Morning. We need an open-frame mains transformer for the people who build chargers, small amplifiers and bench supplies. They want two equal, separate low-voltage outputs that they can use singly, in series or in parallel: 80 VA altogether from 230 V, 50 Hz, with each output staying between 9.5 and 13.5 V from full load to no load. Plan on 20,000 a year. It sits indoors inside their ventilated case, where the air reaches 40 °C. The case keeps fingers out, and its earthed metal floor takes four M4 screws; our exposed metal has to be earthed through those. The space is 165 mm long, 60 mm deep and 90 mm high, not counting loose leads, and it must weigh under 2 kg.

The mains side needs a standard 5 x 20 mm fuse, changed by hand from behind without tools. People lean on these things, so allow for a 60 N push on whatever they open to reach it. Some customers also want a fused mains feed for a pilot lamp, 50 mA at most. If one output is overloaded for hours, the transformer must shut itself off before the insulation burns. The safety file asks for 6 mm of creepage between mains and output windings. And it mustn't hum, because it ends up on desks.

Factory cost has to stay under €18, materials and labour. We're an ordinary electrical works: turning and milling, presses, welding, moulding, wire forming, coil winding, ovens and dip tanks, with regular suppliers for castings, plating, die-cut sheet and catalogue electrical parts. Nothing exotic, please.

# The design

## What 80 VA in a 40 °C case asks for

Each output gives half of the 80 VA, so at about 11 V it carries 40 / 11 = 3.6 A. With about 87% efficiency, the mains current is 80 / 0.87 / 230 = 0.40 A. The cases that shape the design are full load in warm air, a long overload of one output, and 60 N on the fuse cap.

## Fitting a core into 60 mm of depth

| Choice | Alternative | Why it loses |
|---|---|---|
| Laminated core | Toroid | A ring winder must thread every turn through the hole; a bobbin simply spins. The €18 decides it |
| A coil on each of two legs | Everything on one leg | 12 primary and 4 secondary layers make the coil about 61 mm deep over its flanges, and the longer turns need more copper |
| Coils one above the other | Coils side by side | 75.8 mm deep over the flanges |
| U and I sheets | Four plain strips a layer | No window scrap, but 216 pieces to lay instead of 108, and four joints a layer |
| Twisted flat pins | Screws, washers and nuts | Three pieces at each place instead of one |

The core is 120 x 57 mm, with 19 mm legs, 20 mm yokes and an 80 x 19 mm window. Its 54 sheets stack to 28.1 mm. The sheets go in from alternate ends, so each joint is bridged by its neighbours.

At a stacking factor of 0.95 the net section is 0.95 x 28.1 x 19 = 507 mm². With 1,596 primary turns, flux density is 230 / (4.44 x 50 x 1,596 x 0.000507) = 1.28 T. Running at 1.0 T with the same turns would need 28% more iron. The core steel weighs 1.1 kg, so the total would go from 1.75 to about 2.06 kg, over the limit.

## Turns and wire

Each leg carries half the primary: 798 turns of 0.425 mm wire in six layers. Each leg also carries one whole secondary of 84 turns, which gives 230 x 84 / 1,596 = 12.1 V without load. Putting the primary on one leg and both secondaries on the other would insulate more easily, but leakage between the legs would make the outputs sag.

The secondary wire is 1.3 mm bare, or 1.33 mm², so it runs at 2.7 A/mm². The primary runs at 2.8. Copper loss is 0.40² x 22.2 + 2 x 3.6² x 0.15 = about 7.4 W cold.

Each secondary has two layers, out and back, so both ends leave at the left flange while the mains leads use the right. Their sleeved finishes cross the space between the coils. There are 4.9 mm between the layer films there, and two 3.2 mm sleeves will not pass face to face. The upper outer layer therefore has 39 turns and the lower 36, which sets the finishes 4.2 mm apart along the coils.

## Keeping mains away from the outputs

Two moulded ledges hold the primary back from the flanges. Three wraps of polyester film cover it almost from flange to flange. From the primary's end, creepage runs 5.78 mm to the film's edge and 0.73 mm over it to the sleeved start lead: 6.5 mm. Film and primary can shift apart by 0.25 mm within their play, which leaves 5.78 + 0.73 - 0.25 = 6.3 mm. That is why a primary layer has 133 turns: with 135, and the ledges 0.48 mm nearer the flanges, the same shift would leave only 5.8 mm.

## Stopping a long overload

Full load plus the lamp draws 0.45 A, so the fuse is T 630 mA. That fuse still passes 145 VA, which could cook one 40 VA output. A 125 °C thermal fuse therefore lies against the end turns of each primary half, under the barrier. It does not reset, so a coil that opens it is scrap. The appliance should also fuse each output at T 4 A.

## Clamping, feet and the fuse

Four identical steel straps clamp the yokes and bend out into forked feet with 4.5 mm slots. A flat pin passes through each end of both yokes, and its tail is twisted a quarter turn over the front strap. The slot's rim bites a square step into two corners of the twist, 0.74 mm² in all, which keeps the stack squeezed.

A 1.5 mm plate behind the right strap carries the fuse holder. The holder points backward, level with the upper half of the core, so the cap can be reached from behind. A push of 60 N acts 14 mm outside the strap's edge, and the pins hold 6 mm inside it. The upper pin takes 60 x 14/6 x 36/44 = 115 N, or 155 MPa on its steps.

## How each piece is made

| Piece | Material | Process and what it asks |
|---|---|---|
| U and I sheets | M400-50A, 0.5 mm, insulated | Stamped; small corner radii, legs along the grain |
| Bobbin | PA6 V0 | Moulded; draft, even walls, lead ports along the pull |
| Primary, secondaries | Enamelled copper | Wound on the bobbin; rounded tube corners |
| Barrier, layer film | PET | Cut from roll and wrapped |
| Anchor tapes | Cotton | Cut and looped at the winder |
| Strap | DC01, zinc-plated | Progressive die; one part for four places |
| Pins | DC01, zinc-plated | Stamped flat, twisted at assembly |
| Fuse plate | DC01, zinc-plated | One stroke of a compound die |
| Yoke guard, link cover | Pressboard, 0.5 mm | Cut, then folded or rolled |
| Terminal sleeve | TPE tube | Cut, rear end slanted |

Bought: shock-safe fuse holder with cap and ring nut, fuse, thermal fuses, ties, wire and sleeving.

## Order of assembly

1. Wind each primary half, fit its thermal fuse with a heat-sink clip on the lead while soldering, and wrap the barrier.
2. Wind the inner secondary layer, add the film, then wind the outer layer, with the anchor tape under its last turns.
3. Lay the coils together and push in the sheets from alternate ends.
4. Add straps, fuse plate and pins; press the stack and twist the pins.
5. Solder and cover the link between the primary halves, and fit the yoke guard.
6. Mask the feet, dip in varnish and bake at 100 °C, below the thermal fuses' limit.
7. Fit the holder and its nut, its leads, sleeve and ties, then the fuse and cap.

The pins clamp straps and plate zinc to zinc before the dip, so the earth path stays bare.

## Check against the brief

| Target | Verdict |
|---|---|
| 80 VA in 40 °C air | To be tested; windings estimated at 73 to 83 °C |
| Two equal, separate outputs | Met for series and parallel: 84 turns and two leads of its own for each; singly, see the next row |
| 9.5 to 13.5 V | 12.1 V without load and about 11.0 V with both outputs loaded, by calculation. One output loaded alone unbalances the legs and sags more: to be tested |
| 165 x 60 x 90 mm | Met: 148 x 53 x 79.4 mm without loose leads |
| Under 2 kg | Met: 1.75 kg |
| Four M4 screws, earthed | Slots met; earth bond to be tested on each unit |
| 5 x 20 fuse, by hand, from behind | Met: screw cap, five turns |
| 60 N on the cap | Not met yet: the rear right foot can yield, see below |
| Pilot feed, 50 mA | Met: taken after the fuse |
| Long overload | To be tested |
| 6 mm creepage | Met by calculation: 6.5 mm with film and primary centred, 6.3 mm if they shift apart within their play |
| No hum | To be tested; clamped and varnished |
| Under €18 | Not costed: materials and labour at 20,000 a year have to be added up before release. Bobbin-wound coils, twisted pins and one strap for four places serve it |

For the 60 N push, the fuse plate bends at 83 MPa and the pin steps bear 155 MPa, against an estimated 300. The steps also carry the squeeze of the stack, which that sum leaves out: it has to be measured and reckoned in before they pass. The rear right foot is the doubtful piece. It is pulled up with 60 x 55.5/48.8 x 127/107 = 81 N, which gives 81 x 6.75 / 4.5 = 121 MPa at its bend before any sideways sway. Soft strip can yield at 140 MPa. The 121 MPa is with the screw at the slot's inner end; halfway out, the bend sees 60 x 55.5/51 x 127/107 x 8.9 / 4.5 = 153 MPa. The strap therefore needs thicker strip, or steel with a higher guaranteed yield, and a new sum that includes the sway.

Other trade-offs:

- The windings clear each other by 2.2 mm, but the lower coil's sleeved finish leaves only about 0.4 mm.
- The finishes are bent at 4 mm radius, tight for a 3.2 mm sleeve, because there is no room for more.
- The 19 mm slug from the window is too narrow for a 20 mm I sheet, so it is scrap.

design.py (build123d, millimetres) builds the pieces and their assembly, and ends with product, the parts list, where each made piece names the folder of its shop programs. Its other words: bodies: what moves as one, the first standing still; joins: how the copies of a body hold; joints: a tree, each at 0 in the pose drawn; flexible: thin and springy; cables: drawn only; order: each copy with the way it comes from, and how far; show: about six seconds of the product at work; comes_out: pulls right out; part_of: the larger machine; in_place: wound, tied or threaded where it sits; yearly: how many are made in a year; spec: the ratings, loads, sizes and flows of such a product.

FILE: design.py
"""Open-frame core-type mains transformer: 230 V 50 Hz to 2 x 11 V (12.1 V without load), 80 VA. The appliance fuses each output at T 4 A."""
from math import cos, pi, radians, sin, sqrt, tan

from build123d import *


# Core: U and I sheets, laid from alternate ends
CORE_L, YOKE, LEG, WINDOW, CORE_LIFT = 120, 20, 19, 19, 13
SHEET, SHEETS, SHEET_R = 0.5, 54, 0.3
STACKED = 0.52  # a sheet with its coat and burr; the stack is built to height, with a sheet more or less if the strip asks it
PIN_INSET = 6.5
PIN_HOLE = 4.4  # the pin's corners line the sheets up, and meet their bare edges when the joints are tapped shut
CORE_H, STACK = 2 * LEG + WINDOW, STACKED * SHEETS
CORE_Z = CORE_LIFT + CORE_H / 2
PIN_X, PIN_Z = CORE_L / 2 - PIN_INSET, CORE_H / 2 - PIN_INSET
COIL_Z = {"upper": CORE_Z + (LEG + WINDOW) / 2, "lower": CORE_Z - (LEG + WINDOW) / 2}

# Straps, and the flat pins that are twisted over them
STRAP_W, STRAP_T, STRAP_R, STRAP_H = 12, 1.5, 1.5, CORE_LIFT + CORE_H
FOOT_L, FOOT_SLOT, FOOT_SLOT_L, EDGE_R = 12.5, 4.5, 6.5, 0.8  # for M4 hexagon screws or nuts, turned by spanner under the pins
PIN_T, PIN_W, PIN_L, TIP_R = 1.5, 4, 41.5, 1
SLOT_W, SLOT_H, SLOT_R = PIN_T + 0.3, 4.8, 0.5  # takes the thickest plated strip and keeps the shank from turning; drawn without the mouth that twisting spreads
HEAD_W, HEAD_L, HEAD_R = 9, 2.5, 0.8
TWIST_L, BITE = 3, 20  # the slot's rim bites the first degrees of the twist into a square step, which bears on the strap
BACK = STACK / 2 + STRAP_T

# Fuse plate, and the panel holder for a 5 x 20 fuse to IEC 60127
PLATE_T, PLATE_L, PLATE_H, PLATE_TOP = 1.5, 39.5, 27, 69
THREAD_D, THREAD_P, THREAD_L = 14, 1, 11  # M14 x 1
THREAD_FLAT, PANEL_PLAY = 6, 0.1  # a flat keeps the holder from turning
NUT_D, NUT_L, NUT_R, NUT_FLATS, NUT_ANGLE = 17.5, 6, 1, 16.5, -30
SHOULDER_D, SHOULDER_L, BARREL_D, HOLDER_L = 17, 2.5, 9.6, 35  # the barrel reaches through the tie
LUG_W, LUG_T, LUG_L = 2.8, 0.5, 4
CAP_D, CAP_L, CAP_THREAD, CAP_THREAD_L, RIB_D, RIBS = 13, 6, 8, 5, 0.8, 16  # M8 x 1
STEM_D, STEM_L, FUSE_AT = 6.6, 11, 6  # the cap's insulating stem carries the fuse to contacts beyond a finger's reach
FUSE_D, FUSE_L, FUSE_PLAY = 5.2, 20, 0.2
SLEEVE_D, SLEEVE_WALL, SLEEVE_AT, SLEEVE_L = 11.5, 1.2, 16, 25.5  # soft tube, stretched over the holder's barrel
SLEEVE_SLANT = 30  # its rear end is cut back underneath, for the live lead's tubing
PLATE_X, PANEL_Y = PIN_X - STRAP_W / 2, BACK + PLATE_T
FUSE_X, FUSE_Z = PLATE_X + PLATE_L - PLATE_H / 2, PLATE_TOP - PLATE_H / 2

# Bobbin. The pieces of a coil have their axis along Z, the front toward -X and the top toward +Y.
FLANGE_W, FLANGE_H, FLANGE_T, FLANGE_R = 49, 37.8, 1.6, 4
END_PLAY, BORE_PLAY, TUBE_WALL, TUBE_R, ROOT_R, DRAFT = 0.4, 0.25, 1.6, 2, 0.4, 0.6
PORT, PORT_R = [(-16.4, -9), (-16.4, 9), (-22.8, 4), (-22.8, -4)], 1  # the leads' way through each flange
MARK_D, MARK_DEPTH, MARK_X, MARK_Y = 2.5, 0.2, -22, 9.5
LEAD_IN = 0.5  # at the bore's mouths
LEDGE_T, LEDGE_PLAY, LEDGE_R = 1.2, 0.15, 0.3  # two ledges bank the primary's ends and keep its margins; the front is open for the leads
SPAN = CORE_L - 2 * (YOKE + END_PLAY + FLANGE_T)
TUBE_X, TUBE_Y = STACK / 2 + BORE_PLAY + TUBE_WALL, LEG / 2 + BORE_PLAY + TUBE_WALL

# Windings: 2 x 798 turns in series, and 84 turns in each secondary
FINE, FINE_PITCH, LAYERS, LAYER_TURNS, STUB_L = 0.425, 0.48, 6, 133, 3
BARRIER_T, WRAPS, WRAP_GAP, LAP = 0.23, 3, 0.02, 10  # three plies all round, and a lap at the rear
CUTOUT_D, CUTOUT_L, CUTOUT_WIRE, CUTOUT_SLEEVE = 2.1, 6.5, 0.5, 1  # a thermal fuse in each coil
CUTOUT_STRAIGHT, CUTOUT_JOG, CUTOUT_R = 4, 1, 2  # its leads leave straight, step aside for the ledge and bend round the tube
CUTOUT_REACH, BARE_L = 29, 8  # they stay 37 long; the bare end takes a heat-sink clip and, at its tip, the soldered joint
FILM_T, FILM_W, SEAM = 0.2, SPAN - 0.6, 0.2
NOTCH_L, NOTCH_PAST = 8, 1  # where the wire climbs through the film
RELIEF_W, RELIEF_L = 10, 4
COPPER_D, HEAVY, PITCH = 1.3, 1.37, 1.4  # the wire bare, over its enamel, and from turn to turn
TURNS, LEAD_R = 84, 2  # the inner layer makes up the count
FIRST_TURN, LAST_TURN = -33, 32.5  # both inner layers fill the same width
HAND, OUTER_TURNS, ANCHORED_TURNS = {"upper": 1, "lower": -1}, {"upper": 39, "lower": 36}, {"upper": 15, "lower": 9}
TAPE_T, TAPE_W, TAPE_R, TAPE_GAP = 0.25, 15, 0.4, 0.9
FINISH_R, FINISH_BEND = 4, 135  # the sleeved finish is formed once, back toward the flange, on three wire diameters; the soft tape that gives to it is drawn straight
TUFT = 2

# The build of a coil, as radii about the centres of the tube's corners
CORNER_X, CORNER_Y = TUBE_X - TUBE_R, TUBE_Y - TUBE_R
BUILD, PRIMARY_END, PLY = LAYERS * FINE_PITCH, LAYER_TURNS * FINE_PITCH / 2, BARRIER_T + WRAP_GAP
PRIMARY_R = TUBE_R + BUILD
INNER_R = PRIMARY_R + WRAPS * PLY - WRAP_GAP + HEAVY / 2
FILM_R = INNER_R + (HEAVY + FILM_T) / 2
OUTER_R = FILM_R + (HEAVY + FILM_T) / 2
FILM_FACE, TAPE_LIFT = -(CORNER_X + FILM_R + FILM_T / 2), 2 * (TAPE_T + WRAP_GAP)
PRIMARY_ENDS = [(-TUBE_X - FINE_PITCH / 2, 5), (-TUBE_X - BUILD + FINE_PITCH / 2, 8)]  # start on the tube, finish on top
CUTOUT_X, CUTOUT_Z = -TUBE_X - CUTOUT_D / 2, PRIMARY_END + CUTOUT_D / 2  # against the primary's end turns, under the barrier
CUTOUT_Y = TUBE_Y + CUTOUT_D / 2  # its leads lie above and below the tube, between ledge and flange
LEAD_AT = (-CORNER_X - INNER_R, -2)

# Pressboard, sleeving and ties
CARD_T, GUARD_Z, GUARD_H = 0.5, 42.5, 35
COVER_X, COVER_Z, COVER_W, COVER_D, COVER_H = 43.5, 45, 7.5, 6, 22
COVER_Y = -(STACK + COVER_D) / 2
THIN_D, LINK_D, LEAD_D, MAINS_D = 2, 2.6, 3.2, 3.8
TIE_W, TIE_T, TIE_TOOTH, TIE_HEAD, TIE_AT, TIE_SQUEEZE = 4.5, 0.9, 1, 4, 32.5, 0.4
TAIL_ANGLE, TAIL_TIP, TAB_ANGLE, TAB_L, TAB_W = -75, 4, 55, 10, 3
LIVE_DROP = (SLEEVE_D + MAINS_D) / 2 - TIE_SQUEEZE  # the tie clamps the live lead and the sleeve to the barrel
BUNDLE_D, BUNDLE = 7.3, Plane((-59.5, -69, 14), x_dir=(0, -4, 3), z_dir=(20, 3, 4))

UP, DOWN = (Align.CENTER, Align.CENTER, Align.MIN), (Align.CENTER, Align.CENTER, Align.MAX)


def make_u_lamination():
    """Its yoke is at -X; the origin is the middle of the core."""
    with BuildPart() as part:
        with BuildSketch() as outline:
            with Locations((-YOKE / 2, 0)):
                Rectangle(CORE_L - YOKE, CORE_H)
            Rectangle(CORE_L - 2 * YOKE, WINDOW, mode=Mode.SUBTRACT)
            fillet(outline.vertices(), SHEET_R)
            with Locations((-PIN_X, -PIN_Z), (-PIN_X, PIN_Z)):
                Circle(PIN_HOLE / 2, mode=Mode.SUBTRACT)
        extrude(amount=STACKED)
    return part.part


def make_i_lamination():
    with BuildPart() as part:
        with BuildSketch():
            with Locations(((CORE_L - YOKE) / 2, 0)):
                RectangleRounded(YOKE, CORE_H, SHEET_R)
            with Locations((PIN_X, -PIN_Z), (PIN_X, PIN_Z)):
                Circle(PIN_HOLE / 2, mode=Mode.SUBTRACT)
        extrude(amount=STACKED)
    return part.part


def make_strap():
    """The face y = 0 lies on the core, and the foot points to -Y."""
    with BuildPart() as part:
        with BuildSketch(Plane.YZ) as side:
            Polygon((0, 0), (0, STRAP_H), (-STRAP_T, STRAP_H), (-STRAP_T, STRAP_T), (-FOOT_L, STRAP_T), (-FOOT_L, 0), align=None)
            fillet(side.vertices().sort_by_distance((-STRAP_T, STRAP_T))[0], STRAP_R)
            fillet(side.vertices().sort_by_distance((0, 0))[0], STRAP_R + STRAP_T)
        extrude(amount=STRAP_W / 2, both=True)
        with BuildSketch():
            with Locations((0, -FOOT_L)):
                SlotOverall(2 * FOOT_SLOT_L, FOOT_SLOT, rotation=90)
        extrude(amount=STRAP_T, mode=Mode.SUBTRACT)
        fillet(part.edges().filter_by(Axis.Z).group_by(Axis.Y)[0], EDGE_R)
        with BuildSketch(Plane.XZ):
            with Locations((0, CORE_Z - PIN_Z), (0, CORE_Z + PIN_Z)):
                RectangleRounded(SLOT_W, SLOT_H, SLOT_R)
        extrude(amount=STRAP_T, mode=Mode.SUBTRACT)
    return part.part


def pin_blank():
    """A flat T: the head bears at x = 0, and the shank points to +X."""
    with BuildPart() as part:
        with BuildSketch() as outline:
            RectangleRounded(HEAD_L, HEAD_W, HEAD_R, align=(Align.MAX, Align.CENTER))
            Rectangle(PIN_L, PIN_W, align=(Align.MIN, Align.CENTER))
            fillet(outline.vertices().group_by(Axis.X)[-1], TIP_R)
        extrude(amount=PIN_T / 2, both=True)
    return part.part


def twisted_pin(grip):
    """Twisted a quarter turn, close above the strap, while the press holds the stack."""
    tail = split(Rot(X=90) * pin_blank(), Plane.YZ.offset(grip + TWIST_L))
    with BuildPart() as part:
        add(pin_blank())
        split(bisect_by=Plane.YZ.offset(grip), keep=Keep.BOTTOM)
        step = Rot(X=BITE) * part.faces().sort_by(Axis.X)[-1]
        add(Solid.extrude_linear_with_rotation(step, (grip, 0, 0), (TWIST_L, 0, 0), 90 - BITE))
        add(tail)
    return part.part


def make_core_pin():
    return twisted_pin(2 * BACK)


def make_plate_pin():
    return twisted_pin(2 * BACK + PLATE_T)


def make_fuse_plate():
    """Its X and Y are the product's x and z."""
    with BuildPart() as part:
        with BuildSketch() as outline:
            with Locations((PLATE_X, PLATE_TOP)):
                Rectangle(PLATE_L, PLATE_H, align=(Align.MIN, Align.MAX))
                Rectangle(STRAP_W, PLATE_TOP - CORE_LIFT, align=(Align.MIN, Align.MAX))  # a leg behind the strap takes both pins
            fillet(outline.vertices(), PLATE_T / 2)
            with Locations((PIN_X, CORE_Z - PIN_Z), (PIN_X, CORE_Z + PIN_Z)):
                RectangleRounded(SLOT_W, SLOT_H, SLOT_R, mode=Mode.SUBTRACT)
        extrude(amount=PLATE_T)
        with BuildSketch(Pos(FUSE_X, FUSE_Z)):
            Circle(THREAD_D / 2 + PANEL_PLAY)
            split(bisect_by=Plane.XZ.offset(THREAD_FLAT + PANEL_PLAY), keep=Keep.BOTTOM)
        extrude(amount=PLATE_T, mode=Mode.SUBTRACT)
    return part.part


def tube_section(grown=0):
    """The outside of the bobbin's tube, drafted both ways from y = 0."""
    x, y = TUBE_X + grown, TUBE_Y + grown
    edge = x - y * tan(radians(DRAFT))
    with BuildSketch() as section:
        Polygon((x, 0), (edge, y), (-edge, y), (-x, 0), (-edge, -y), (edge, -y), align=None)
        fillet(section.vertices().filter_by(lambda v: abs(v.Y) > TUBE_R), TUBE_R + grown)
    return section.sketch


def make_bobbin():
    inner, outer, top = SPAN / 2, SPAN / 2 + FLANGE_T, FLANGE_H / 2
    lean, near, far = top * tan(radians(DRAFT)), PRIMARY_END + LEDGE_PLAY, PRIMARY_END + LEDGE_PLAY + LEDGE_T
    with BuildPart() as ledge:
        with BuildSketch(Plane.YZ.offset(ROOT_R - TUBE_X)):
            Polygon((-top, near + lean), (0, near), (top, near + lean), (top, far - lean), (0, far), (-top, far - lean), align=None)
        extrude(amount=FLANGE_W)
        extrude(tube_section(BUILD), amount=outer, mode=Mode.INTERSECT)
    with BuildPart() as part:
        with BuildSketch(Plane.YZ):
            Polygon((-top, inner), (0, inner - lean), (top, inner), (top, outer), (-top, outer), align=None)
        extrude(amount=FLANGE_W / 2, both=True)
        with BuildSketch():
            RectangleRounded(FLANGE_W, FLANGE_H, FLANGE_R)
        extrude(amount=outer, mode=Mode.INTERSECT)
        extrude(tube_section(), amount=outer)
        fillet([e for e in part.edges() if e.center().Z > inner - 1 and abs(e.center().X) < TUBE_X + 1 and abs(e.center().Y) < TUBE_Y + 1], ROOT_R)
        add(ledge.part)
        roots = part.edges(Select.NEW).filter_by(lambda e: e.center().X > 1 - TUBE_X)
        fillet(roots, LEDGE_R)
        with BuildSketch():
            RectangleRounded(STACK + 2 * BORE_PLAY, LEG + 2 * BORE_PLAY, ROOT_R)
        extrude(amount=outer, taper=-DRAFT, mode=Mode.SUBTRACT)
        chamfer(part.faces().sort_by(Axis.Z)[-1].inner_wires()[0].edges(), LEAD_IN)
        with BuildSketch(Plane.XY.offset(outer)) as port:
            Polygon(*PORT, align=None)
            fillet(port.vertices(), PORT_R)
        extrude(amount=-2 * FLANGE_T, mode=Mode.SUBTRACT)
        with BuildSketch(Plane.XY.offset(outer)):
            with Locations((MARK_X, -MARK_Y), (MARK_X, MARK_Y)):
                Circle(MARK_D / 2)
        extrude(amount=-MARK_DEPTH, mode=Mode.SUBTRACT)
        mirror(about=Plane.XY)
    return part.part


def make_primary():
    # One wire in six close-wound layers, there and back three times, drawn as one pack
    with BuildPart() as part:
        with BuildSketch():
            RectangleRounded(2 * (TUBE_X + BUILD), 2 * (TUBE_Y + BUILD), PRIMARY_R)
            RectangleRounded(2 * TUBE_X, 2 * TUBE_Y, TUBE_R, mode=Mode.SUBTRACT)
        extrude(amount=PRIMARY_END, both=True)
        with BuildSketch(Plane.XY.offset(PRIMARY_END)):
            with Locations(*PRIMARY_ENDS):
                Circle(FINE / 2)
        extrude(amount=STUB_L)
    return part.part


def make_thermal_fuse():
    """The body lies along Y. Its sleeved leads are formed to a U that straddles the bobbin's tube."""
    bare = Vector(CUTOUT_REACH - BARE_L, CUTOUT_Y, CUTOUT_JOG)
    with BuildPart() as part:
        with BuildLine():
            FilletPolyline((0, 0, 0), (0, CUTOUT_L / 2 + CUTOUT_STRAIGHT, 0), (0, CUTOUT_Y, CUTOUT_JOG), bare, radius=CUTOUT_R)
        with BuildSketch(Plane.XZ):
            Circle(CUTOUT_SLEEVE / 2)
        sweep()
        with BuildSketch(Plane(bare, z_dir=(1, 0, 0))):
            Circle(CUTOUT_WIRE / 2)
        extrude(amount=BARE_L)
        mirror(about=Plane.XZ)
        Cylinder(CUTOUT_D / 2, CUTOUT_L, rotation=(90, 0, 0))
    return part.part


def corner(k, r, hand=1, rear=PLY):
    """The k-th corner of a wrap of corner radius r: front top, rear top, rear bottom, front bottom. The barrier's lap lifts the rear."""
    sx, sy = [(-1, 1), (1, 1), (1, -1), (-1, -1)][k % 4]
    return sx * (CORNER_X + r) + rear * (sx > 0), hand * sy * (CORNER_Y + r)


def secondary_path(coil):
    """The wire's corners as (point, bend radius, advance along the coil): a lead, the inner layer to the right, the outer layer back."""
    hand, inner = HAND[coil], 4 * (TURNS - OUTER_TURNS[coil]) - 2
    corners = [(corner(k, INNER_R, hand), INNER_R, (LAST_TURN - FIRST_TURN) / inner) for k in range(inner)]
    corners.append(((corner(2, INNER_R)[0], corner(2, OUTER_R, hand)[1]), INNER_R, -PITCH / 4))
    for k in range(-1, 4 * OUTER_TURNS[coil] - 1):
        at_tape = k // 4 == OUTER_TURNS[coil] - ANCHORED_TURNS[coil] - 1
        x, y = corner(k, OUTER_R, hand)
        corners.append(((x - TAPE_LIFT * (x < 0), y), OUTER_R, -(PITCH + TAPE_GAP * at_tape) / 4))
    path, z = [(Vector(*LEAD_AT, -SPAN / 2), 0, 0), (Vector(*LEAD_AT, FIRST_TURN), LEAD_R, 0)], FIRST_TURN
    for point, r, advance in [*corners, ((0, y), 0, 0)]:
        path.append((Vector(*point, z), r, advance))
        z += advance
    return path


def secondary(coil):
    path = secondary_path(coil)
    edges, start = [], path[0][0]
    for (here, r, advance), (after, _, _) in zip(path[1:], path[2:]):
        rise = Vector(0, 0, advance)
        come, go = (here - start).normalized(), (after - here - rise).normalized()
        middle, end = here + (go - come) * r * (1 - sqrt(0.5)) + rise / 2, here + go * r + rise
        edges += [Edge.make_line(start, here - come * r), Edge.make_three_point_arc(here - come * r, middle, end)]
        start = end
    with BuildPart() as part:
        with BuildSketch(Plane(path[0][0])):
            Circle(HEAVY / 2)
        sweep(path=Wire([*edges, Edge.make_line(start, path[-1][0])]))
    return part.part


def make_upper_secondary():
    return secondary("upper")


def make_lower_secondary():
    return secondary("lower")


def band(points, radii, thick, width):
    """A strip that stands along Z and follows a line with rounded corners."""
    with BuildPart() as part:
        with BuildSketch():
            with BuildLine():
                FilletPolyline(points, radius=radii)
            trace(line_width=thick)
        extrude(amount=width / 2, both=True)
    return part.part


def barrier_path():
    radii = [PRIMARY_R + BARRIER_T / 2 + n * PLY for n in range(WRAPS)]
    points = [(CORNER_X + radii[0], CORNER_Y)]
    for r in radii:
        points += [*[corner(k, r, rear=0) for k in (2, 3, 4)], corner(5, r)]
    return [*points, (points[-1][0], CORNER_Y - LAP)], sorted(radii * 4)


def make_barrier():
    return band(*barrier_path(), BARRIER_T, FILM_W)


def film_path():
    rear = CORNER_X + PLY + FILM_R
    return [(rear, -SEAM / 2), *[corner(k, FILM_R) for k in (2, 3, 4, 5)], (rear, SEAM / 2)], [FILM_R] * 4


def make_layer_film():
    with BuildPart() as part:
        add(band(*film_path(), FILM_T, FILM_W))
        with Locations((CORNER_X + PLY - NOTCH_PAST, 0, FILM_W / 2 - NOTCH_L)):
            Box(FLANGE_W, FLANGE_H, NOTCH_L, align=(Align.MIN, Align.CENTER, Align.MIN), mode=Mode.SUBTRACT)
        with Locations((FILM_FACE, 0, -FILM_W / 2)):
            Box(RELIEF_W, RELIEF_W, RELIEF_L, align=UP, mode=Mode.SUBTRACT)
    return part.part


def anchor_x(coil):
    """Where the tape's loop holds the sleeved lead, and where its tails come up between two turns."""
    last = LAST_TURN - PITCH * (OUTER_TURNS[coil] - 0.5) - TAPE_GAP
    return last - (HEAVY + LEAD_D) / 2 - 2 * TAPE_T, last + PITCH * (ANCHORED_TURNS[coil] - 0.5) + TAPE_GAP / 2


def tape_path(coil):
    """A doubled loop, seen from above; y = 0 is the film's front face."""
    loop, tail = anchor_x(coil)
    ply, half = TAPE_T + WRAP_GAP, (LEAD_D + TAPE_T) / 2
    low, top = -TAPE_T / 2, -TAPE_LIFT - HEAVY - TAPE_T / 2
    points = [(tail + TUFT, top), (tail + ply / 2, top), (tail + ply / 2, low), (loop - half, low), (loop - half, low - 2 * half),
              (loop + half, low - 2 * half), (loop + half, low - ply), (tail - ply / 2, low - ply), (tail - ply / 2, top), (tail - TUFT, top)]
    return points, [TAPE_R, TAPE_R + ply] + [half - TAPE_T] * 3 + [TAPE_R] * 3


def make_upper_tape():
    return band(*tape_path("upper"), TAPE_T, TAPE_W)


def make_lower_tape():
    return band(*tape_path("lower"), TAPE_T, TAPE_W)


def guard_path():
    x, y = (CORE_L + CARD_T) / 2, BACK + CARD_T / 2
    return [(PLATE_X, -y), (x, -y), (x, BACK - SEAM)], [1.5 * CARD_T]


def make_yoke_guard():
    return band(*guard_path(), CARD_T, GUARD_H)


def cover_path():
    """A turn and a half: the side at +Y, on the core, is whole, and the glued lap covers the front and the side toward the flanges."""
    x, y, ply, r = (COVER_W - CARD_T) / 2, (COVER_D - CARD_T) / 2, CARD_T + WRAP_GAP, 3 * CARD_T
    points = [(x - r - ply, ply - y), (ply - x, ply - y), (ply - x, y), (x, y), (x, -y), (-x, -y), (-x, y - r)]
    return points, [r, r, r, r + ply, r + ply]


def make_link_cover():
    return band(*cover_path(), CARD_T, COVER_H)


def make_sleeve():
    with BuildPart() as part:
        with BuildSketch(Plane.XY.offset(SLEEVE_L)):
            Circle(SLEEVE_D / 2)
            Circle(SLEEVE_D / 2 - SLEEVE_WALL, mode=Mode.SUBTRACT)
        extrude(amount=-SLEEVE_L - SLEEVE_D)
        split(bisect_by=Plane.XY.rotated((-SLEEVE_SLANT, 0, 0)))
    return part.part


def make_fuse_holder():
    """The shoulder bears at z = 0. The side lug stands on the thread's end face, underneath, and the end lug on the barrel's."""
    with BuildPart() as part:
        Cylinder(THREAD_D / 2, THREAD_L, align=UP)
        split(bisect_by=Plane.XZ.offset(THREAD_FLAT), keep=Keep.BOTTOM)
        Cylinder(SHOULDER_D / 2, SHOULDER_L, align=DOWN)
        Cylinder(BARREL_D / 2, HOLDER_L, align=UP)
        with Locations((0, 0, HOLDER_L), (0, LUG_T / 2 - THREAD_FLAT, THREAD_L)):
            Box(LUG_W, LUG_T, LUG_L, align=UP)
        with Locations((0, 0, -SHOULDER_L)):
            Cylinder(CAP_THREAD / 2, CAP_THREAD_L + 2 * THREAD_P, align=UP, mode=Mode.SUBTRACT)
            Cylinder(STEM_D / 2 + FUSE_PLAY, STEM_L + THREAD_P, align=UP, mode=Mode.SUBTRACT)
            Cylinder(FUSE_D / 2 + FUSE_PLAY, FUSE_AT + FUSE_L, align=UP, mode=Mode.SUBTRACT)
    return part.part

def make_ring_nut():
    with BuildPart() as part:
        Cylinder(NUT_D / 2, NUT_L, align=UP)
        fillet(part.edges().sort_by(Axis.Z)[-1], NUT_R)
        Box(NUT_FLATS, 2 * NUT_D, NUT_L, align=UP, mode=Mode.INTERSECT)
        Hole(THREAD_D / 2)
    return part.part


def make_fuse_cap():
    with BuildPart() as part:
        Cylinder(CAP_D / 2, CAP_L, align=DOWN)
        with PolarLocations(CAP_D / 2, RIBS):
            Cylinder(RIB_D / 2, CAP_L, align=DOWN, mode=Mode.SUBTRACT)
        Cylinder(CAP_THREAD / 2, CAP_THREAD_L, align=UP)
        Cylinder(STEM_D / 2, STEM_L, align=UP)
        with Locations((0, 0, FUSE_AT)):
            Cylinder(FUSE_D / 2, FUSE_L, align=UP, mode=Mode.SUBTRACT)
    return part.part


def make_fuse():
    with BuildPart() as part:
        Cylinder(FUSE_D / 2, FUSE_L, align=UP)
    return part.part


def cable_tie(d, tail, drop=0):
    """Drawn tight round d, and round a mains lead that lies drop below it. The teeth are outside; the head is at +X."""
    r = d / 2 + TIE_T
    head = Pos(d / 2 + TIE_HEAD / 2, 0)
    with BuildSketch() as held:
        Circle(d / 2)
        if drop:
            with Locations((0, -drop)):
                Circle((MAINS_D - TIE_SQUEEZE) / 2)
            make_hull()
    with BuildPart() as part:
        with BuildSketch():
            add(held.sketch)
            offset(amount=TIE_T)
            with PolarLocations(r, round(2 * pi * r / TIE_TOOTH)):
                RegularPolygon(0.4 * TIE_TOOTH, 3)
            with Locations(head):
                RectangleRounded(TIE_HEAD, TIE_HEAD + TIE_T, TIE_T)
            add(held.sketch, mode=Mode.SUBTRACT)
        extrude(amount=TIE_W / 2, both=True)
        with BuildSketch(head * Rot(Z=TAIL_ANGLE) * Rot(X=90)):
            SlotOverall(tail, TIE_W - TIE_T, align=(Align.MIN, Align.CENTER))
        extrude(amount=TIE_T / 2, both=True)
        with BuildSketch(head * Rot(Z=TAIL_ANGLE)):
            with Locations([(k * TIE_TOOTH, TIE_T / 2) for k in range(TIE_HEAD, tail - TAIL_TIP)]):
                RegularPolygon(0.4 * TIE_TOOTH, 3, rotation=90)
        extrude(amount=(TIE_W - TIE_T) / 2, both=True)
        with Locations(head * Rot(Z=TAB_ANGLE) * Pos(X=TAB_L)):
            Box(TAB_L, TIE_T, TAB_W, align=(Align.MAX, Align.CENTER, Align.CENTER))
            Box(TIE_T, TAB_W - TIE_T, TAB_W + TIE_T)
    return part.part


def make_sleeve_tie():
    return cable_tie(SLEEVE_D - TIE_SQUEEZE, tail=9, drop=LIVE_DROP)


def make_bundle_tie():
    return cable_tie(BUNDLE_D, tail=15)


def lead(d, finish, *points):
    """A wire that runs smoothly through the points."""
    p = [Vector(q) for q in points]
    ways = [(b - a).normalized() for a, b in zip([p[0], *p[:-1]], [*p[1:], p[-1]])]
    return {"d": d, "finish": finish, "through": [["frame", list(q), list(w)] for q, w in zip(p, ways)]}


def on_coil(coil, x, y, z):
    return z, x, y + COIL_Z[coil]


def in_tie(angle):
    return [(BUNDLE.location * Rot(Z=angle) * Pos((BUNDLE_D - LEAD_D) / 2, 0, z)).position for z in (TIE_W / 2, -TIE_W / 2)]


def secondary_leads(coil, start, finish):
    """start and finish: the sleeve's colour, its way on from the flange, and the tinned tip."""
    path, hand, loop = secondary_path(coil), HAND[coil], anchor_x(coil)[0]
    front, under, port = FILM_FACE - TAPE_T - LEAD_D / 2, -hand * (CORNER_Y + FILM_R + LEAD_D / 2), -(SPAN + FLANGE_T) / 2
    rim = PORT[2][0] + LEAD_D / 2
    from_start = [(rim, LEAD_AT[1], z) for z in (FIRST_TURN - LEAD_R / 2, port - LEAD_D / 2)]
    bend = [(front, hand * (TAPE_W / 3 + FINISH_R * sin(a)), loop - FINISH_R * (1 - cos(a))) for a in (radians(FINISH_BEND * k / 3) for k in range(4))]
    past_start = [(front, LEAD_AT[1] + LEAD_D, FIRST_TURN)] if hand < 0 else []  # a finish from below goes round the start's sleeve
    from_finish = [path[-1][0], (-CORNER_X, under, loop), *[(front, hand * y, loop) for y in (-CORNER_Y, -TAPE_W / 3)],
                   *bend, *past_start, (rim, LEAD_AT[1] + LEAD_D, port)]
    return [cable for inside, (colour, way, tip) in ((from_start, start), (from_finish, finish))
            for cable in (lead(LEAD_D, colour, *[on_coil(coil, *p) for p in inside], *way), lead(COPPER_D, "tin", way[-1], tip))]


def cutout_tip(coil, side):
    """The end of a thermal fuse's lead: side 1 lies above the tube, -1 below."""
    return on_coil(coil, CUTOUT_X + CUTOUT_REACH, side * CUTOUT_Y, CUTOUT_Z + CUTOUT_JOG)


def along_margin(coil, side, d=LINK_D):
    """The way of a wire beside that lead, from its bare end round to the front of the tube."""
    r, z = TUBE_R + BUILD / 2, CUTOUT_Z + CUTOUT_JOG + (CUTOUT_SLEEVE + d) / 2
    flat = [(x, CORNER_Y + r) for x in (CUTOUT_X + CUTOUT_REACH - BARE_L, r - CORNER_X, -CORNER_X)]
    return [on_coil(coil, x, side * y, z) for x, y in [*flat, (-CORNER_X - r / sqrt(2), CORNER_Y + r / sqrt(2)), (-CORNER_X - r, CORNER_Y)]]


START, FINISH = [{coil: on_coil(coil, *end, PRIMARY_END + STUB_L) for coil in COIL_Z} for end in PRIMARY_ENDS]
TO_PORT = (-TUBE_X - BUILD / 2, -7, (SPAN - LINK_D) / 2)
TIE_Y, SIDE_LUG = PANEL_Y - TIE_AT, (FUSE_X, PANEL_Y - THREAD_L, FUSE_Z - THREAD_FLAT - LUG_T / 2)
END_LUG = [(FUSE_X + x, PANEL_Y - HOLDER_L - LUG_L / 2, FUSE_Z + LUG_T / 2) for x in (-LUG_W / 2, LUG_W / 2)]
LIVE_END, CORE_END, WHITE_END = (137.5, -72, 24), (141.5, -70.5, 23.5), (78.5, -35, 16.5)
YELLOW = "#c9a62c plastic"
cables = [
    # The mains come in by the brown core, pass the fuse, both primary halves and their thermal fuses, and leave by the white lead.
    # The holder is shock-safe, so either lug may be live: the live lead's tubing covers the side lug, and the sleeve the fused end lug.
    lead(1.2, "tin", (144.5, -67.5, 23.5), CORE_END),
    lead(LINK_D, "#6b4a44 plastic", CORE_END, LIVE_END),
    lead(MAINS_D, YELLOW, LIVE_END, (123.5, -76, 32.5), (112.5, -80, 39.5), (107, -75.5, 41), (105, -61, 37), (93.5, -43.5, 37.5),
         (81, -28.5, 42), (76, -21.5, 46.5), *[(FUSE_X, y, FUSE_Z - LIVE_DROP) for y in (TIE_Y - TIE_W / 2, TIE_Y + TIE_W / 2, -3)],
         (FUSE_X, SIDE_LUG[1] - LUG_L, FUSE_Z - (BARREL_D + MAINS_D) / 2), SIDE_LUG),
    lead(THIN_D, YELLOW, END_LUG[0], (71, -25, 57.5), (65.5, -30, 58), (57, -28, 55.5), (47, -24, 59), (41, -21.5, 61), (38.5, -20.5, 59.5),
         (39, -18, 56.5), on_coil("upper", *TO_PORT), *along_margin("upper", -1)[::-1]),
    # A thermal fuse's upper lead takes the primary's finish, and its lower one the sleeved lead's wire
    *[lead(FINE, "copper", FINISH[coil], *along_margin(coil, 1, FINE)[::-1], cutout_tip(coil, 1)) for coil in COIL_Z],
    *[lead(FINE, "copper", along_margin(coil, -1)[0], cutout_tip(coil, -1)) for coil in COIL_Z],
    # The green link is no earth: it joins start to start, so that the flux of the two halves adds round the core.
    lead(LINK_D, "#2f6048 plastic", START["upper"], (36.5, -17.3, 61.5), (39.5, -17.7, 59), (42.5, -17, 59), (COVER_X, COVER_Y, COVER_Z + COVER_H / 2),
         (COVER_X, COVER_Y, COVER_Z - COVER_H / 2), (41.5, -17.5, 26.5), (39, -18, 24), START["lower"]),
    lead(LINK_D, "#d6cfa8 plastic", *along_margin("lower", -1), on_coil("lower", *TO_PORT), (40, -18, 16), (43, -20.5, 13), (50.5, -24.5, 8.5),
         (63, -30, 10.5), (71.5, -33, 14), WHITE_END),
    lead(FINE, "copper", WHITE_END, (81, -34, 17.5)),
    # Fused feed for the appliance's pilot lamp, 50 mA at most
    lead(MAINS_D, YELLOW, END_LUG[1], (74.5, -25, 56.5), (76, -35, 55), (69, -48, 49.5), (62.5, -59.5, 44), (63, -70, 39.5),
         (71, -78.5, 37), (83, -81.5, 36), (96, -80, 35.5), (111.5, -75, 35.5), (126.5, -70, 36)),
    *secondary_leads(
        "upper",
        ("#8c8c76 plastic", [(-45.5, -20.5, 51), (-47, -22, 35.5), (-48.5, -29.5, 26.5), (-52.5, -43.5, 17.5), (-53.5, -60, 14),
                             *in_tie(195), (-70.5, -67.5, 11.5)], (-81, -67.5, 14)),
        ("#c4a67e plastic", [(-46, -22, 58.5), (-52, -22.5, 42.5), (-52.5, -26.5, 27), (-55, -33, 14.5), (-54, -50, 10), (-53, -65.5, 11),
                             *in_tie(105), (-70, -72.5, 9), (-75, -72.5, 9.5)], (-79, -71.5, 13))),
    *secondary_leads(
        "lower",
        (YELLOW, [(-43, -26, 18.5), (-42.5, -42, 17), (-42, -61, 15.5), (-47.5, -70, 16.5), *in_tie(15), (-67.5, -69.5, 17.5)], (-79.5, -67, 23)),
        ("#26365a plastic", [(-43.5, -25, 22.5), (-44, -41, 20.5), (-44.5, -59.5, 18.5), (-50, -67, 18.5), *in_tie(285), (-66.5, -65.5, 17.5)],
         (-75, -63, 20.5))),
]

if __name__ == "__main__":
    u_sheet, i_sheet, strap, core_pin, plate_pin = make_u_lamination(), make_i_lamination(), make_strap(), make_core_pin(), make_plate_pin()
    bobbin, primary, cutout, barrier, film = make_bobbin(), make_primary(), make_thermal_fuse(), make_barrier(), make_layer_film()
    layers = [Pos(0, STACK / 2 - k * STACKED, CORE_Z) * Rot(X=90) * Rot(Z=180 * k) for k in range(SHEETS)]
    upper, lower = coils = [Plane.YZ.shift_origin((0, 0, z)).location for z in COIL_Z.values()]
    from_behind = Rot(Z=-90) * Rot(X=90)
    panel = Pos(FUSE_X, PANEL_Y, FUSE_Z) * Rot(X=90)
    assembly = Compound(children=[
        *[place * u_sheet for place in layers],  # U lamination
        *[place * i_sheet for place in layers],  # I lamination
        *[place * bobbin for place in coils],  # Bobbin
        *[place * primary for place in coils],  # Primary
        *[place * Pos(CUTOUT_X, 0, CUTOUT_Z) * cutout for place in coils],  # Thermal fuse
        *[place * barrier for place in coils],  # Barrier
        *[place * film for place in coils],  # Layer film
        upper * make_upper_secondary(),  # Upper secondary-1
        lower * make_lower_secondary(),  # Lower secondary-1
        Pos(0, FILM_FACE, COIL_Z["upper"]) * make_upper_tape(),  # Upper tape-1
        Pos(0, FILM_FACE, COIL_Z["lower"]) * make_lower_tape(),  # Lower tape-1
        *[Pos(x, side * STACK / 2, 0) * Rot(Z=90 + 90 * side) * strap for side in (-1, 1) for x in (-PIN_X, PIN_X)],  # Strap
        Pos(0, PANEL_Y, 0) * Rot(X=90) * make_fuse_plate(),  # Fuse plate-1
        *[Pos(-PIN_X, BACK, CORE_Z + z) * from_behind * core_pin for z in (-PIN_Z, PIN_Z)],  # Core pin
        *[Pos(PIN_X, PANEL_Y, CORE_Z + z) * from_behind * plate_pin for z in (-PIN_Z, PIN_Z)],  # Plate pin
        Pos(0, 0, GUARD_Z) * make_yoke_guard(),  # Yoke guard-1
        Pos(COVER_X, COVER_Y, COVER_Z) * make_link_cover(),  # Link cover-1
        panel * make_fuse_holder(),  # Fuse holder-1
        panel * Pos(Z=PLATE_T) * Rot(Z=NUT_ANGLE) * make_ring_nut(),  # Ring nut-1
        panel * Pos(Z=-SHOULDER_L) * make_fuse_cap(),  # Fuse cap-1
        panel * Pos(Z=FUSE_AT - SHOULDER_L) * make_fuse(),  # Fuse-1
        panel * Pos(Z=SLEEVE_AT) * make_sleeve(),  # Sleeve-1
        panel * Pos(Z=TIE_AT) * make_sleeve_tie(),  # Sleeve tie-1
        BUNDLE.location * make_bundle_tie(),  # Bundle tie-1
    ])


def thread(male, d, start, end):
    return {"male": male, "d": d, "pitch": THREAD_P, "from": [0, 0, start], "to": [0, 0, end]}


HOLDER = {"bought": "panel fuse holder 5 x 20, 250 V 6.3 A, shock-safe PC2 to IEC 60127-6, sprung end contact", "material": "bakelite", "finish": "black plastic"}
TIE = {"bought": "releasable cable tie 4.5 mm", "material": "PA6", "finish": "#d2d0a6 plastic"}
CORE_STEEL = {"material": "electrical steel M400-50A", "finish": "#565b66 steel"}  # to EN 10106, fully annealed, each sheet insulated
ENAMELLED = {"material": "copper", "finish": "#8f4f3a enamel", "flexible": True}  # soft winding wire
YELLOW_ZINC = {"material": "steel DC01", "finish": "#968c5c zinc steel"}
PIN = {"material": "steel DC01", "finish": "zinc steel", "set": True}
TAPE, PRESSBOARD = {"material": "fabric", "finish": "#a9834f fabric"}, {"material": "card", "finish": "#ab8c63 card"}
CAP_TURNS = 360 * CAP_THREAD_L / THREAD_P

product = {
    "name": "Open-frame mains transformer",
    "yearly": 20000,
    "part_of": "charger or power supply",  # its case guards the coils from touch; M4 screws with toothed washers earth the four bare zinc feet
    "pieces": {
        "U lamination": {"folder": "u_lamination", **CORE_STEEL},
        "I lamination": {"folder": "i_lamination", **CORE_STEEL},
        "Bobbin": {"folder": "bobbin", "material": "PA6 V0", "finish": "#d0cc90 plastic"},
        # Only the wire is bought: the maker's winder lays it on the bobbin from ledge to ledge, starting at the right
        "Primary": {"bought": "enamelled copper winding wire 0.425 mm, 92 m", "material": "copper", "finish": "copper", "grams": 117},
        "Thermal fuse": {"bought": "axial thermal fuse 125 C, 250 V 1 A, in insulating sleeve, with long leads", "finish": "white plastic", "grams": 0.3},
        "Barrier": {"folder": "barrier", "material": "PET", "finish": "#c4c4c0 plastic", "flexible": True},
        "Layer film": {"folder": "layer_film", "material": "PET", "finish": "clear", "flexible": True},
        "Upper secondary": {"folder": "upper_secondary", **ENAMELLED},
        "Lower secondary": {"folder": "lower_secondary", **ENAMELLED},
        "Upper tape": {"folder": "upper_tape", **TAPE},
        "Lower tape": {"folder": "lower_tape", **TAPE},
        "Strap": {"folder": "strap", **YELLOW_ZINC},
        "Fuse plate": {"folder": "fuse_plate", **YELLOW_ZINC},
        "Core pin": {"folder": "core_pin", **PIN},
        "Plate pin": {"folder": "plate_pin", **PIN},
        "Yoke guard": {"folder": "yoke_guard", **PRESSBOARD},
        "Link cover": {"folder": "link_cover", **PRESSBOARD},
        "Sleeve": {"folder": "sleeve", "material": "TPE", "finish": "#38383c rubber"},
        "Fuse holder": {**HOLDER, "threads": [thread(True, THREAD_D, 0, THREAD_L),
                                              thread(False, CAP_THREAD, -SHOULDER_L, CAP_THREAD_L + 2 * THREAD_P - SHOULDER_L)]},
        "Fuse cap": {**HOLDER, "threads": [thread(True, CAP_THREAD, 0, CAP_THREAD_L)]},
        "Ring nut": {"bought": "ring nut M14x1", "material": "bakelite", "finish": "black plastic", "threads": [thread(False, THREAD_D, 0, NUT_L)]},
        "Fuse": {"bought": "glass fuse 5 x 20, T 630 mA 250 V", "material": "glass", "finish": "clear"},
        "Sleeve tie": TIE,
        "Bundle tie": TIE,
    },
    "bodies": {"frame": [], "cap": ["Fuse cap-1", "Fuse-1"]},
    "joints": [{"name": "cap", "type": "screw", "on": "frame", "moves": "cap", "at": [FUSE_X, PANEL_Y, FUSE_Z], "axis": [0, 1, 0],
                "pitch": THREAD_P, "range": [0, CAP_TURNS], "comes_out": True}],
    "joins": [
        ["Core pin-1", "Strap-1", "stake"], ["Core pin-2", "Strap-1", "stake"],
        ["Plate pin-1", "Strap-2", "stake"], ["Plate pin-2", "Strap-2", "stake"],
        ["Primary-1", "Bobbin-1", "linked"], ["Primary-2", "Bobbin-2", "linked"],  # wound on
        ["Sleeve-1", "Fuse holder-1", "press"],  # a soft tube, pushed on by hand
        ["Sleeve tie-1", "Sleeve-1", "tie"],
        # One dip in varnish, baked before the fuse holder goes in, bonds these. The feet are masked for it, and the pins
        # have already clamped straps and fuse plate zinc to zinc, so that the earth path stays bare.
        ["Upper secondary-1", "Barrier-1", "glue"], ["Lower secondary-1", "Barrier-2", "glue"],
        ["Thermal fuse-1", "Primary-1", "glue"], ["Thermal fuse-2", "Primary-2", "glue"],
        ["Upper tape-1", "Layer film-1", "glue"], ["Lower tape-1", "Layer film-2", "glue"],
        ["Yoke guard-1", "Strap-2", "glue"], ["Link cover-1", f"U lamination-{SHEETS}", "glue"],
    ],
    "cables": cables,
    "order": [
        # In the order in which they are begun. The secondary is one length of wire: the winder stops for the film after
        # its inner layer, and for the tape before its last turns
        *[{"group": coil, "steps": [
            {"put": [f"Bobbin-{n}"]},
            {"put": [f"Primary-{n}"], "in_place": "wound"},
            {"put": [f"Thermal fuse-{n}"], "path": [[STUB_L, 0, 0], [0, -40, 0]]},  # slid on beside the flange, then against the end turns
            *[{"put": [copy], "in_place": "wound"}
              for copy in (f"Barrier-{n}", f"{coil.title()} secondary-1", f"Layer film-{n}", f"{coil.title()} tape-1")]]}
          for n, coil in enumerate(COIL_Z, 1)],
        {"put": ["@lower"]},
        {"put": ["@upper"], "from": [0, 0, 1], "travel": 40},
        *[{"put": [f"{sheet} lamination-{n}"], "from": [way * (-1) ** n, 0, 0], "travel": travel}
          for n in range(1, SHEETS + 1) for sheet, way, travel in (("U", 1, 105), ("I", -1, 25))],
        {"put": ["Strap-1", "Strap-2"], "from": [0, -1, 0], "travel": 20},
        {"put": ["Strap-3", "Strap-4"], "from": [0, 1, 0], "travel": 20},
        {"put": ["Fuse plate-1"], "from": [0, 1, 0], "travel": 20},
        {"put": ["Core pin-1", "Core pin-2", "Plate pin-1", "Plate pin-2"], "from": [0, 1, 0], "travel": 45},
        {"put": ["Link cover-1"], "from": [0, -1, 0], "travel": 20},
        {"put": ["Yoke guard-1"], "from": [0, -1, 0], "travel": 45},
        {"put": ["Fuse holder-1"], "from": [0, 1, 0], "travel": 45},
        {"put": ["Ring nut-1"], "from": [0, -1, 0], "travel": 45},
        {"put": ["Sleeve-1"], "from": [0, -1, 0], "travel": 30},
        {"put": ["Sleeve tie-1", "Bundle tie-1"], "in_place": "tied"},
        {"group": "carrier", "steps": [{"put": ["Fuse cap-1"]}, {"put": ["Fuse-1"], "from": [0, -1, 0], "travel": 10}]},
        {"put": ["@carrier"], "from": [0, 1, 0], "travel": 30},
    ],
    "show": [{"move": {"cap": CAP_TURNS}, "seconds": 3}, {"move": {"cap": 0}, "seconds": 3}],
    "spec": {"volts": 230, "watts": 80, "grams": 1750, "loads": [{"on": "Fuse cap-1", "newtons": 60, "way": [0, -1, 0]}]},
}
